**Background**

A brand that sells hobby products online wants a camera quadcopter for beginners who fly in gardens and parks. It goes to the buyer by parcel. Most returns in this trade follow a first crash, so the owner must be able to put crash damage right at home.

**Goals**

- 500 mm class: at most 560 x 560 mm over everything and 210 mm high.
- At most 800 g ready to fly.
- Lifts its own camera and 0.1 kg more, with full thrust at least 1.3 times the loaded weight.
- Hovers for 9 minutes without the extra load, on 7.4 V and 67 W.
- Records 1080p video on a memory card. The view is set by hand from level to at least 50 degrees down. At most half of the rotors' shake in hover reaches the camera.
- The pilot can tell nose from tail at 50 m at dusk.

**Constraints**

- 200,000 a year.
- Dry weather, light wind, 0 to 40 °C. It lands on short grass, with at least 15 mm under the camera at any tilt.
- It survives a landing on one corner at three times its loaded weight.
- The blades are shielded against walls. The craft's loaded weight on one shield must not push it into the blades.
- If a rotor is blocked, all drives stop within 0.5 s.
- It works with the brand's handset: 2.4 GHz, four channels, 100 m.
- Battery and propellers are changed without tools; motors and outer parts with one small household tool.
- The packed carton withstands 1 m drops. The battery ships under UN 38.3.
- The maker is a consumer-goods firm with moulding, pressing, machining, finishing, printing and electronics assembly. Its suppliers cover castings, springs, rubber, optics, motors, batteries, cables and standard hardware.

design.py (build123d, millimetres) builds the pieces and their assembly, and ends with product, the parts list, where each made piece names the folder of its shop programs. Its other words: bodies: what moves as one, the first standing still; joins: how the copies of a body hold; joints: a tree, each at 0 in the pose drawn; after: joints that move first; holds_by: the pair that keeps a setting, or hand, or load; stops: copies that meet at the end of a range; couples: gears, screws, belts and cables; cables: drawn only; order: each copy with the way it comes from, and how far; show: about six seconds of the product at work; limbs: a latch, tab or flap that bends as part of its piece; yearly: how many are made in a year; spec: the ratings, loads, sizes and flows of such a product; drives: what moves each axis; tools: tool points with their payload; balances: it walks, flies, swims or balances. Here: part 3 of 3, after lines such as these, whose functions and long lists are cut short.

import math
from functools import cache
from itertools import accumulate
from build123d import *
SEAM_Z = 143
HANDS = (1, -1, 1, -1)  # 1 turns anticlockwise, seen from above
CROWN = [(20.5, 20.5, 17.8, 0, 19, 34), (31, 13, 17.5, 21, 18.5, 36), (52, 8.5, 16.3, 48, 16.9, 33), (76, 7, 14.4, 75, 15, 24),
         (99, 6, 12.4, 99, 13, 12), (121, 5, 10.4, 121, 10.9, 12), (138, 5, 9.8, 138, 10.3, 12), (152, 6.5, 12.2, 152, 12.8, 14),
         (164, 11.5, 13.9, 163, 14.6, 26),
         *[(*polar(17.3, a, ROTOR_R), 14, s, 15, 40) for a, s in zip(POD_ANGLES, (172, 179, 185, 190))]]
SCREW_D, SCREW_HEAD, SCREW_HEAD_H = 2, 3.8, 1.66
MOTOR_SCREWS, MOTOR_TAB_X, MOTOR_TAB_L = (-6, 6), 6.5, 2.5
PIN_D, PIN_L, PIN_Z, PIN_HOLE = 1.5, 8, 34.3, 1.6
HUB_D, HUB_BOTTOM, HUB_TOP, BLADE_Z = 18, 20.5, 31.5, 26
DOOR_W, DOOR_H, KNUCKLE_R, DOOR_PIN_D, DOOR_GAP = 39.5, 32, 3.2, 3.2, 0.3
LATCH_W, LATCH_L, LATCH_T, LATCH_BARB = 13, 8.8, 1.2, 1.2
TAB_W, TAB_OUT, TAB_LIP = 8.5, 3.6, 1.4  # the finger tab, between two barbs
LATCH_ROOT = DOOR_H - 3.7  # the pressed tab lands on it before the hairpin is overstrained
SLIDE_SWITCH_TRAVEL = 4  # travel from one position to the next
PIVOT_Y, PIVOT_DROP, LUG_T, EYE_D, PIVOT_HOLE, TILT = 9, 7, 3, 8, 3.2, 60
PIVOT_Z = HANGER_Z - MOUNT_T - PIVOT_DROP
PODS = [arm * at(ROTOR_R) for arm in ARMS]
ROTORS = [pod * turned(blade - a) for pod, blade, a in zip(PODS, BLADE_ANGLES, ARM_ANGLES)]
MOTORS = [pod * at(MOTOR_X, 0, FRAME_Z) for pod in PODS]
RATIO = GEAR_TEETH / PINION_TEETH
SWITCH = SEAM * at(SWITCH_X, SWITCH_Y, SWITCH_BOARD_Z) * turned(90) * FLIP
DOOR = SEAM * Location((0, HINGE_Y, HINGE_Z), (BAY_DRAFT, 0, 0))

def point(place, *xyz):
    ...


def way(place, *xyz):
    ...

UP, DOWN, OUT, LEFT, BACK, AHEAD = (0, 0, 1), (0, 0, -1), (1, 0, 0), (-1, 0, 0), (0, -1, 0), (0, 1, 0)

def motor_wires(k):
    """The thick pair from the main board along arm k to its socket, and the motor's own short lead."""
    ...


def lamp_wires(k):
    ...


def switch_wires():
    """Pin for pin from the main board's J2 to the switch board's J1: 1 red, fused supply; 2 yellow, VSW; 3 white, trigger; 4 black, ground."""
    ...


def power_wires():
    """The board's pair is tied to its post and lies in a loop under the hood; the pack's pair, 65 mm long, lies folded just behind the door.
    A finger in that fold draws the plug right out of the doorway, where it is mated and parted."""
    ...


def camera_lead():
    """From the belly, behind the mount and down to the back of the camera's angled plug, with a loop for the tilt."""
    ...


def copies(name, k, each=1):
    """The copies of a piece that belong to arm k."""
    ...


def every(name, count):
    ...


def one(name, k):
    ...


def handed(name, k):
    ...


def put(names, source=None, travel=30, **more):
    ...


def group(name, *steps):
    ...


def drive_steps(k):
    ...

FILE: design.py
def moulded(name, material, finish):
    return {name: {"folder": name.lower().replace(" ", "_"), "material": material, "finish": finish}}


def bought(name, sold_as, material, finish, grams, **more):
    return {name: {"bought": sold_as, "material": material, "finish": finish, "grams": grams, **more}}


FOUR = range(4)
CORNERS = ("front right", "front left", "rear left", "rear right")
SILVER, BLACK = "#bdbdc3 paint", "#1c1c1e plastic"
LAMP_BOARDS = [*every("Red lamp board", 2), *every("Green lamp board", 2)]
MOTOR_SOLD = "brushed DC motor 20.4 x 15.4 x 27, 7.4 V, 45400 rpm unloaded, 5.1 A, timed {}, suppressed by a varistor ring and 4.7 nF from each brush to the can"
MOTOR_THREADS = [{"male": False, "d": 2, "pitch": 0.4, "from": [x, 0, 0], "to": [x, 0, -4]} for x in MOTOR_SCREWS]
SWITCH_SOLD, BEARING_SOLD = "slide switch SPDT, 12.7 x 6.9, 4 mm travel, lever 4", "ball bearing MR84ZZ 4 x 8 x 3"
PACK_SOLD = "hard-cased lithium polymer battery pack 2S, 7.4 V, 2000 mAh, 25 C, with pull tab, protection board, thermistor and balance lead"
BULLET_SOLD = "polarised shrouded bullet connector HXT 3.5, one pin and one socket, 30 A, {} side"
SCREWS = {"Lamp": 8, "Shell": 8, "Cover": 14, "Frame": 6, "Guard": 10, "Tip": 16, "Leg": 10, "Platform": 6, "Board": 6, "Camera": 8}
DOOR_OPEN, DOOR_ASIDE, LATCH_PRESSED = 180, {"Battery door-1": [0, -DOOR_H, -DOOR_H - 2 * KNUCKLE_R]}, 10
TOP_RPM, THRUST = 5200, 2.8

product = {
    "name": "Camera quadcopter",
    "yearly": 200000,
    "pieces": {
        **moulded("Lower shell", "ABS", SILVER), **moulded("Upper shell", "ABS", SILVER), **moulded("Motor cover", "ABS", SILVER),
        **moulded("Battery door", "ABS", SILVER), **moulded("Platform", "ABS", "white plastic"),
        **moulded("Top light", "PC", "clear"), **moulded("Arm lens", "PC", "clear"),
        **moulded("Motor frame", "PA6-GF30", BLACK), **moulded("Main gear", "acetal (POM)", "white plastic"),
        **moulded("Propeller A", "PA6", BLACK), **moulded("Propeller B", "PA6", BLACK),
        **moulded("Propeller lock", "acetal (POM)", BLACK), **moulded("Propeller cap", "ABS", "chrome"),
        **moulded("Guard", "PA6-GF30", BLACK), **moulded("Leg", "PC-ABS", BLACK),
        **moulded("Camera mount", "ABS", BLACK), **moulded("Damper", "silicone", "light grey rubber"), **moulded("Camera hanger", "ABS", BLACK),
        **moulded("Camera cradle", "ABS", BLACK), **moulded("Camera front", "ABS", SILVER), **moulded("Camera back", "ABS", SILVER),
        "Pinion": {"folder": "pinion", "material": "brass C360", "finish": "brass"},
        "Rotor shaft": {"folder": "rotor_shaft", "material": "stainless steel 304", "finish": "steel"},  # hard-drawn heading wire of 500 MPa
        "Main board": {"folder": "main_board", "material": "FR4", "finish": "red plastic"},
        "Switch board": {"folder": "switch_board", "material": "FR4", "finish": "green plastic"},
        "Red lamp board": {"folder": "red_lamp_board", "material": "FR4", "finish": "black plastic"},
        "Green lamp board": {"folder": "green_lamp_board", "material": "FR4", "finish": "black plastic"},
        **bought("Motor A", MOTOR_SOLD.format("anticlockwise"), "steel", "zinc steel", 23, threads=MOTOR_THREADS),
        **bought("Motor A shaft", MOTOR_SOLD.format("anticlockwise"), "steel", "steel", 1),
        **bought("Motor B", MOTOR_SOLD.format("clockwise"), "steel", "zinc steel", 23, threads=MOTOR_THREADS),
        **bought("Motor B shaft", MOTOR_SOLD.format("clockwise"), "steel", "steel", 1),
        **bought("Bearing outer ring", BEARING_SOLD, "steel", "steel", 0.4), **bought("Bearing inner ring", BEARING_SOLD, "steel", "steel", 0.2),
        **bought("Battery", PACK_SOLD, "lithium polymer", "#2456b0 plastic", 112), **bought("Balance plug", PACK_SOLD, "PA6", "white plastic", 0.4),
        **bought("Battery plug", BULLET_SOLD.format("battery"), "PA6", "red plastic", 2), **bought("Supply plug", BULLET_SOLD.format("load"), "PA6", "red plastic", 2),
        **bought("Cable tie", "nylon tie wrap 100 x 2.5, 80 N", "PA6", "white plastic", 0.1, flexible=True),
        **bought("Power switch", SWITCH_SOLD, "zinc steel", "zinc steel", 1.54), **bought("Switch lever", SWITCH_SOLD, "pom", "black plastic", 0.3),
        **bought("Motor socket", "keyed power connector XT30U-F, 2 poles, 15 A, 30 A peak", "PA6", "yellow plastic", 0.9),
        **bought("Motor plug", "keyed power connector XT30U-M, 2 poles, 15 A, 30 A peak", "PA6", "yellow plastic", 0.9),
        **bought("Lamp socket", "keyed board socket, 2 pins, 2 mm pitch, 2 A", "PA6", "white plastic", 0.2),
        **bought("Lamp plug", "keyed crimp plug, 2 pins, 2 mm pitch, 2 A", "PA6", "white plastic", 0.2),
        **bought("Switch socket", "keyed board socket, 4 pins, 2 mm pitch, 2 A", "PA6", "white plastic", 0.3),
        **bought("Switch plug", "keyed crimp plug, 4 pins, 2 mm pitch, 2 A", "PA6", "white plastic", 0.3),
        **bought("Camera socket", "keyed board socket, 3 pins, 2 mm pitch, 2 A", "PA6", "white plastic", 0.2),
        **bought("Belly plug", "keyed moulded plug, 3 pins, 2 mm pitch, 2 A", "PVC", "black plastic", 0.7),
        **bought("Camera plug", "keyed right-angle moulded plug, 3 pins, 2 mm pitch, 2 A", "PVC", "black plastic", 0.5),
        **bought("Aerial", "insulated wire aerial 2.4 GHz, 31 mm", "copper", "white plastic", 0.1),
        **bought("Propeller washer", "silicone washer 4 x 7 x 2.5, 40 Shore A", "silicone", "light grey rubber", 0.08),
        **bought("Friction washer", "rubber washer 3.2 x 7 x 1, EPDM, 70 Shore A", "rubber EPDM", "black rubber", 0.04),
        **bought("Motor screw", "pan head screw M2 x 4, JIS B 1111, with locking patch", "steel", "zinc steel", 0.2,
                 threads=[{"male": True, "d": 2, "pitch": 0.4, "from": [0, 0, 0], "to": [0, 0, -4]}]),
        **bought("Camera module", "recording camera module 5 MP 1080p, M12 lens, microSD, 6 to 9 V, 1.5 W", "FR4", "black plastic", 18),
        **{f"{name} screw": {"bought": f"TAPPING {SCREW_D}x{length}"} for name, length in SCREWS.items()},
        "Cross pin": {"bought": f"ISO2338 {PIN_D}x{PIN_L}"},
        "Pivot screw": {"bought": "ISO7045 M3x12"}, "Pivot washer": {"bought": "ISO7089 M3"}, "Pivot nut": {"bought": "ISO10511 M3"},
    },
    "bodies": {
        "frame": ["Lower shell-1"],
        **{f"{c} rotor": [*(one(n, k) for n in ("Rotor shaft", "Main gear", "Propeller washer", "Cross pin", "Propeller lock", "Propeller cap")),
                          handed("Propeller {}", k), *copies("Bearing inner ring", k, 2)] for k, c in enumerate(CORNERS)},
        **{f"{c} motor": [handed("Motor {} shaft", k), one("Pinion", k)] for k, c in enumerate(CORNERS)},
        "camera": ["Camera cradle-1", "Camera front-1", "Camera back-1", "Camera module-1", "Camera plug-1", *every("Camera screw", 4)],
        "door": ["Battery door-1"],
        "switch": ["Switch lever-1"],
    },
    "joins": [
        *[[ring_copy, one("Motor frame", k), "press"] for k in FOUR for ring_copy in copies("Bearing outer ring", k, 2)],
        *[[one("Pinion", k), handed("Motor {} shaft", k), "press"] for k in FOUR],
        *[[one("Main gear", k), one("Rotor shaft", k), "press"] for k in FOUR],  # the flat carries the torque; gear and head shut the bearings' inner rings in
        *[[one("Propeller lock", k), one("Cross pin", k), "snap"] for k in FOUR],  # a bayonet with a sprung detent
        *[[one("Propeller cap", k), one("Propeller lock", k), "snap"] for k in FOUR],
        *[[one("Top light", k), "Upper shell-1", "glue"] for k in FOUR],
        *[[one("Damper", k), plate, "snap"] for k in FOUR for plate in ("Camera mount-1", "Camera hanger-1")],
        *[[name, "Main board-1", "solder"] for name in (*every("Lamp socket", 2), "Switch socket-1", "Aerial-1")],
        *[[name, "Switch board-1", "solder"] for name in ("Power switch-1", "Camera socket-1")],
        # Plugs hold by their sprung contacts and come off by hand
        *[[one(f"{name} plug", k), one(f"{name} socket", k), "press"] for name, count in (("Motor", 4), ("Lamp", 2), ("Switch", 1)) for k in range(count)],
        ["Belly plug-1", "Camera socket-1", "press"], ["Camera plug-1", "Camera module-1", "press"], ["Battery plug-1", "Supply plug-1", "press"],
        ["Camera mount-1", "Lower shell-1", "snap"], ["Camera front-1", "Camera cradle-1", "snap"],
        ["Cable tie-1", "Platform-1", "tie"],
        ["Battery-1", "Lower shell-1", "rests"],  # on its runners, shut in by stops, guides, platform and door
        ["Battery plug-1", "Battery-1", "rests"], ["Supply plug-1", "Battery-1", "rests"],  # shut in by the hood and the door
    ],
    "joints": [
        *[{"name": f"{c} {axle}", "type": "hinge", "on": "frame", "moves": f"{c} {axle}", "at": point(places[k], 0, 0, 0), "axis": [0, 0, HANDS[k]]}
          for axle, places in (("rotor", PODS), ("motor", MOTORS)) for k, c in enumerate(CORNERS)],
        {"name": "camera tilt", "type": "hinge", "on": "frame", "moves": "camera", "at": [0, PIVOT_Y, PIVOT_Z], "axis": [-1, 0, 0], "range": [0, TILT],
         "holds_by": ["Camera cradle-1", "Camera hanger-1"]},
        {"name": "door", "type": "hinge", "on": "frame", "moves": "door", "at": point(DOOR, 0, 0, 0), "axis": [1, 0, 0], "range": [0, DOOR_OPEN],
         "after": {"latch": LATCH_PRESSED}, "holds_by": "hand"},
        {"name": "power switch", "type": "slide", "on": "frame", "moves": "switch", "at": point(SWITCH, 0, 0, 0), "axis": [0, 1, 0],
         "range": [0, SLIDE_SWITCH_TRAVEL]},
    ],
    "limbs": [{"name": "latch", "of": "Battery door-1", "box": [[-LATCH_W / 2 - 0.5, -KNUCKLE_R - TAB_OUT - 1, LATCH_ROOT + 0.8], [LATCH_W / 2 + 0.5, LATCH_L + 1, DOOR_H + 2]],
               "at": point(DOOR, 0, LATCH_L - LATCH_T / 2, LATCH_ROOT + 0.8), "axis": [1, 0, 0], "range": [0, LATCH_PRESSED]}],
    "stops": [*[{"joint": "camera tilt", "at": end, "between": ["Camera cradle-1", "Camera hanger-1"]} for end in (0, TILT)],
              {"joint": "door", "at": 0, "between": ["Battery door-1", "Platform-1"]},
              {"joint": "door", "at": DOOR_OPEN, "between": ["Battery door-1", "Lower shell-1"]},
              *[{"joint": "power switch", "at": end, "between": ["Switch lever-1", "Power switch-1"]} for end in (0, SLIDE_SWITCH_TRAVEL)]],
    "couples": [{"follows": f"{c} motor", "drive": f"{c} rotor", "ratio": -RATIO, "between": [one("Pinion", k), one("Main gear", k)]}
                for k, c in enumerate(CORNERS)],
    # It hovers at 4000 rpm and 0.024 N m. At 7.4 V each propeller lifts THRUST newtons at 0.04 N m, the four 1.45 times weight and payload.
    "drives": [{"joint": f"{c} rotor", "by": [handed("Motor {}", k), handed("Motor {} shaft", k)], "rated": 0.03, "peak": 0.05,
                "speed": TOP_RPM * 360 / 60, "brake": False} for k, c in enumerate(CORNERS)],
    "tools": [{"on": "Upper shell-1", "at": [0, 0, SEAM_Z + CROWN[0][4]], "payload_kg": 0.1}],  # what it lifts besides its camera, strapped to its back
    "balances": True,

    # Rails. VBAT: the protected pack, 7.4 V, 9 A in hover, 20 A at full speed and 25 A peak, by the 30 A bullet plug and the 2.4 mm pair (16 AWG) to the 25 A fuse F1.
    #   VSW: VBAT through the 1 A fuse F2 and the slide switch, 0.4 A, by the four-wire switch lead; it feeds the regulator, the gate drivers, the lamps and the camera.
    #   +3V3: the main board's regulator, 60 mA, for controller, six-axis sensor and radio.
    # Motors: 3.3 A each in hover, 5.1 A at full speed and 6.3 A peak, switched by Q1 to Q4, whose gates U5 and U6 drive from VSW;
    #   by the 1.8 mm pair (20 AWG) along the arm, the 15 A socket in the pod and their own leads.
    #   The controller trims full throttle to a mean 7.4 V, which gives 5.1 A, and holds peaks to 6.3 A by each motor's shunt. A motor that takes 6.3 A at under 60 % duty for 0.3 s is blocked, hot or cold, and all four stop.
    # Lamps: 30 mA an arm, switched by Q5, by the 1 mm pairs from the two lamp plugs. Camera: VSW, ground and trigger by the belly lead.
    # Stop: there is no stop button. The switch takes the supply of controller and gate drivers away, and the gates' pull-downs then hold all four motors off. There are no brakes or encoders.
    # Arming: after switch-on the controller holds all four motors off until the pilot arms them with the throttle down.
    "cables": [*(w for k in FOUR for w in (*motor_wires(k), *lamp_wires(k))), *switch_wires(), *power_wires(), camera_lead()],
    "order": [
        put("Lower shell-1"),
        put("Battery door-1", UP, 70, turn={"at": point(DOOR, 0, 0, 0), "axis": [1, 0, 0], "angle": -35}),
        put(every("Arm lens", 4), DOWN), put(LAMP_BOARDS, UP), put(every("Lamp screw", 8), UP),
        group("switch board", put("Switch board-1"), put(["Power switch-1", "Switch lever-1"], DOWN, 10), put("Camera socket-1", DOWN, 10)),
        put("@switch board", UP, 60), put(every("Board screw", 6)[4:], UP, 50),
        put("Platform-1", UP, 60), put(every("Platform screw", 4), UP, 50),
        group("main board", put("Main board-1"), put([*every("Lamp socket", 2), "Switch socket-1", "Aerial-1"], UP, 10)),
        # The board comes with its loom soldered on: the motor sockets drop into their pockets, the wires into their combs, and the supply plug through the doorway.
        put("@main board", UP), put(every("Board screw", 4), UP), put(every("Motor socket", 4), UP), put("Cable tie-1", in_place="tied"),
        put([*every("Lamp plug", 2), "Switch plug-1"], UP, 15),
        *(step for k in FOUR for step in drive_steps(k)),
        group("upper half", put("Upper shell-1"), put(every("Top light", 4), DOWN, 15), *(put(f"@drive {k + 1}", DOWN, 45) for k in FOUR),
              put(every("Frame screw", 12), DOWN, 40)),
        put("@upper half", UP, 45), put(every("Shell screw", 8), DOWN, 60), put(every("Motor plug", 4), DOWN),
        put(every("Motor cover", 4), DOWN), put(every("Cover screw", 8), DOWN, 45),
        put(every("Propeller washer", 4), UP), put([handed("Propeller {}", k) for k in FOUR], UP),
        *(put(one("Cross pin", k), way(ROTORS[k], 1, 0, 0), 10) for k in FOUR),
        *(put(one("Propeller lock", k), UP, 12, turn={"at": point(ROTORS[k], 0, 0, 0), "axis": [0, 0, 1], "angle": 90}) for k in FOUR),
        put(every("Propeller cap", 4), UP, 15),
        put(every("Guard", 4), DOWN), put([*every("Guard screw", 8), *every("Tip screw", 4)], DOWN),
        put(every("Leg", 4), DOWN, 15), put(every("Leg screw", 8), DOWN, 20),
        group("camera", put("Camera front-1"), put("Camera module-1", BACK), put("Camera back-1", BACK), put(every("Camera screw", 4), BACK, 20)),
        group("mount", put("Camera mount-1"), put(every("Damper", 4), DOWN, 15), put("Camera hanger-1", DOWN, 15), put("Camera cradle-1", DOWN, 20),
              put("Friction washer-1", LEFT, 35), put("Pivot washer-1", LEFT, 35), put("Pivot screw-1", LEFT, 45), put("Pivot nut-1", OUT, 35),
              put("@camera", BACK, 40)),
        put("@mount", BACK, 100), put("Camera plug-1", LEFT, 10), put("Belly plug-1", DOWN, 15),
        put(["Battery-1", "Balance plug-1"], BACK, 110, aside=DOOR_ASIDE),
        group("power plug", put("Supply plug-1"), put("Battery plug-1", BACK, 10)), put("@power plug", BACK, 60, aside=DOOR_ASIDE),
    ],
    "show": [{"move": {"power switch": SLIDE_SWITCH_TRAVEL}, "seconds": 0.4}, {"light": True, "seconds": 0.4},
             {"move": {f"{c} rotor": 720 for c in CORNERS}, "seconds": 1.4, "steady": True},
             {"move": {**{f"{c} rotor": 2160 for c in CORNERS}, "camera tilt": TILT}, "seconds": 2, "steady": True},
             {"move": {**{f"{c} rotor": 3600 for c in CORNERS}, "camera tilt": 0}, "seconds": 2, "steady": True}],
    "spec": {"size": [500, 500, 190], "grams": 680, "volts": 7.4, "watts": 67, "run_hours": 0.15,
             "loads": [{"on": handed("Propeller {}", k), "newtons": THRUST, "way": list(UP), "at": point(PODS[k], 0, 0, BLADE_Z)} for k in FOUR]},
}
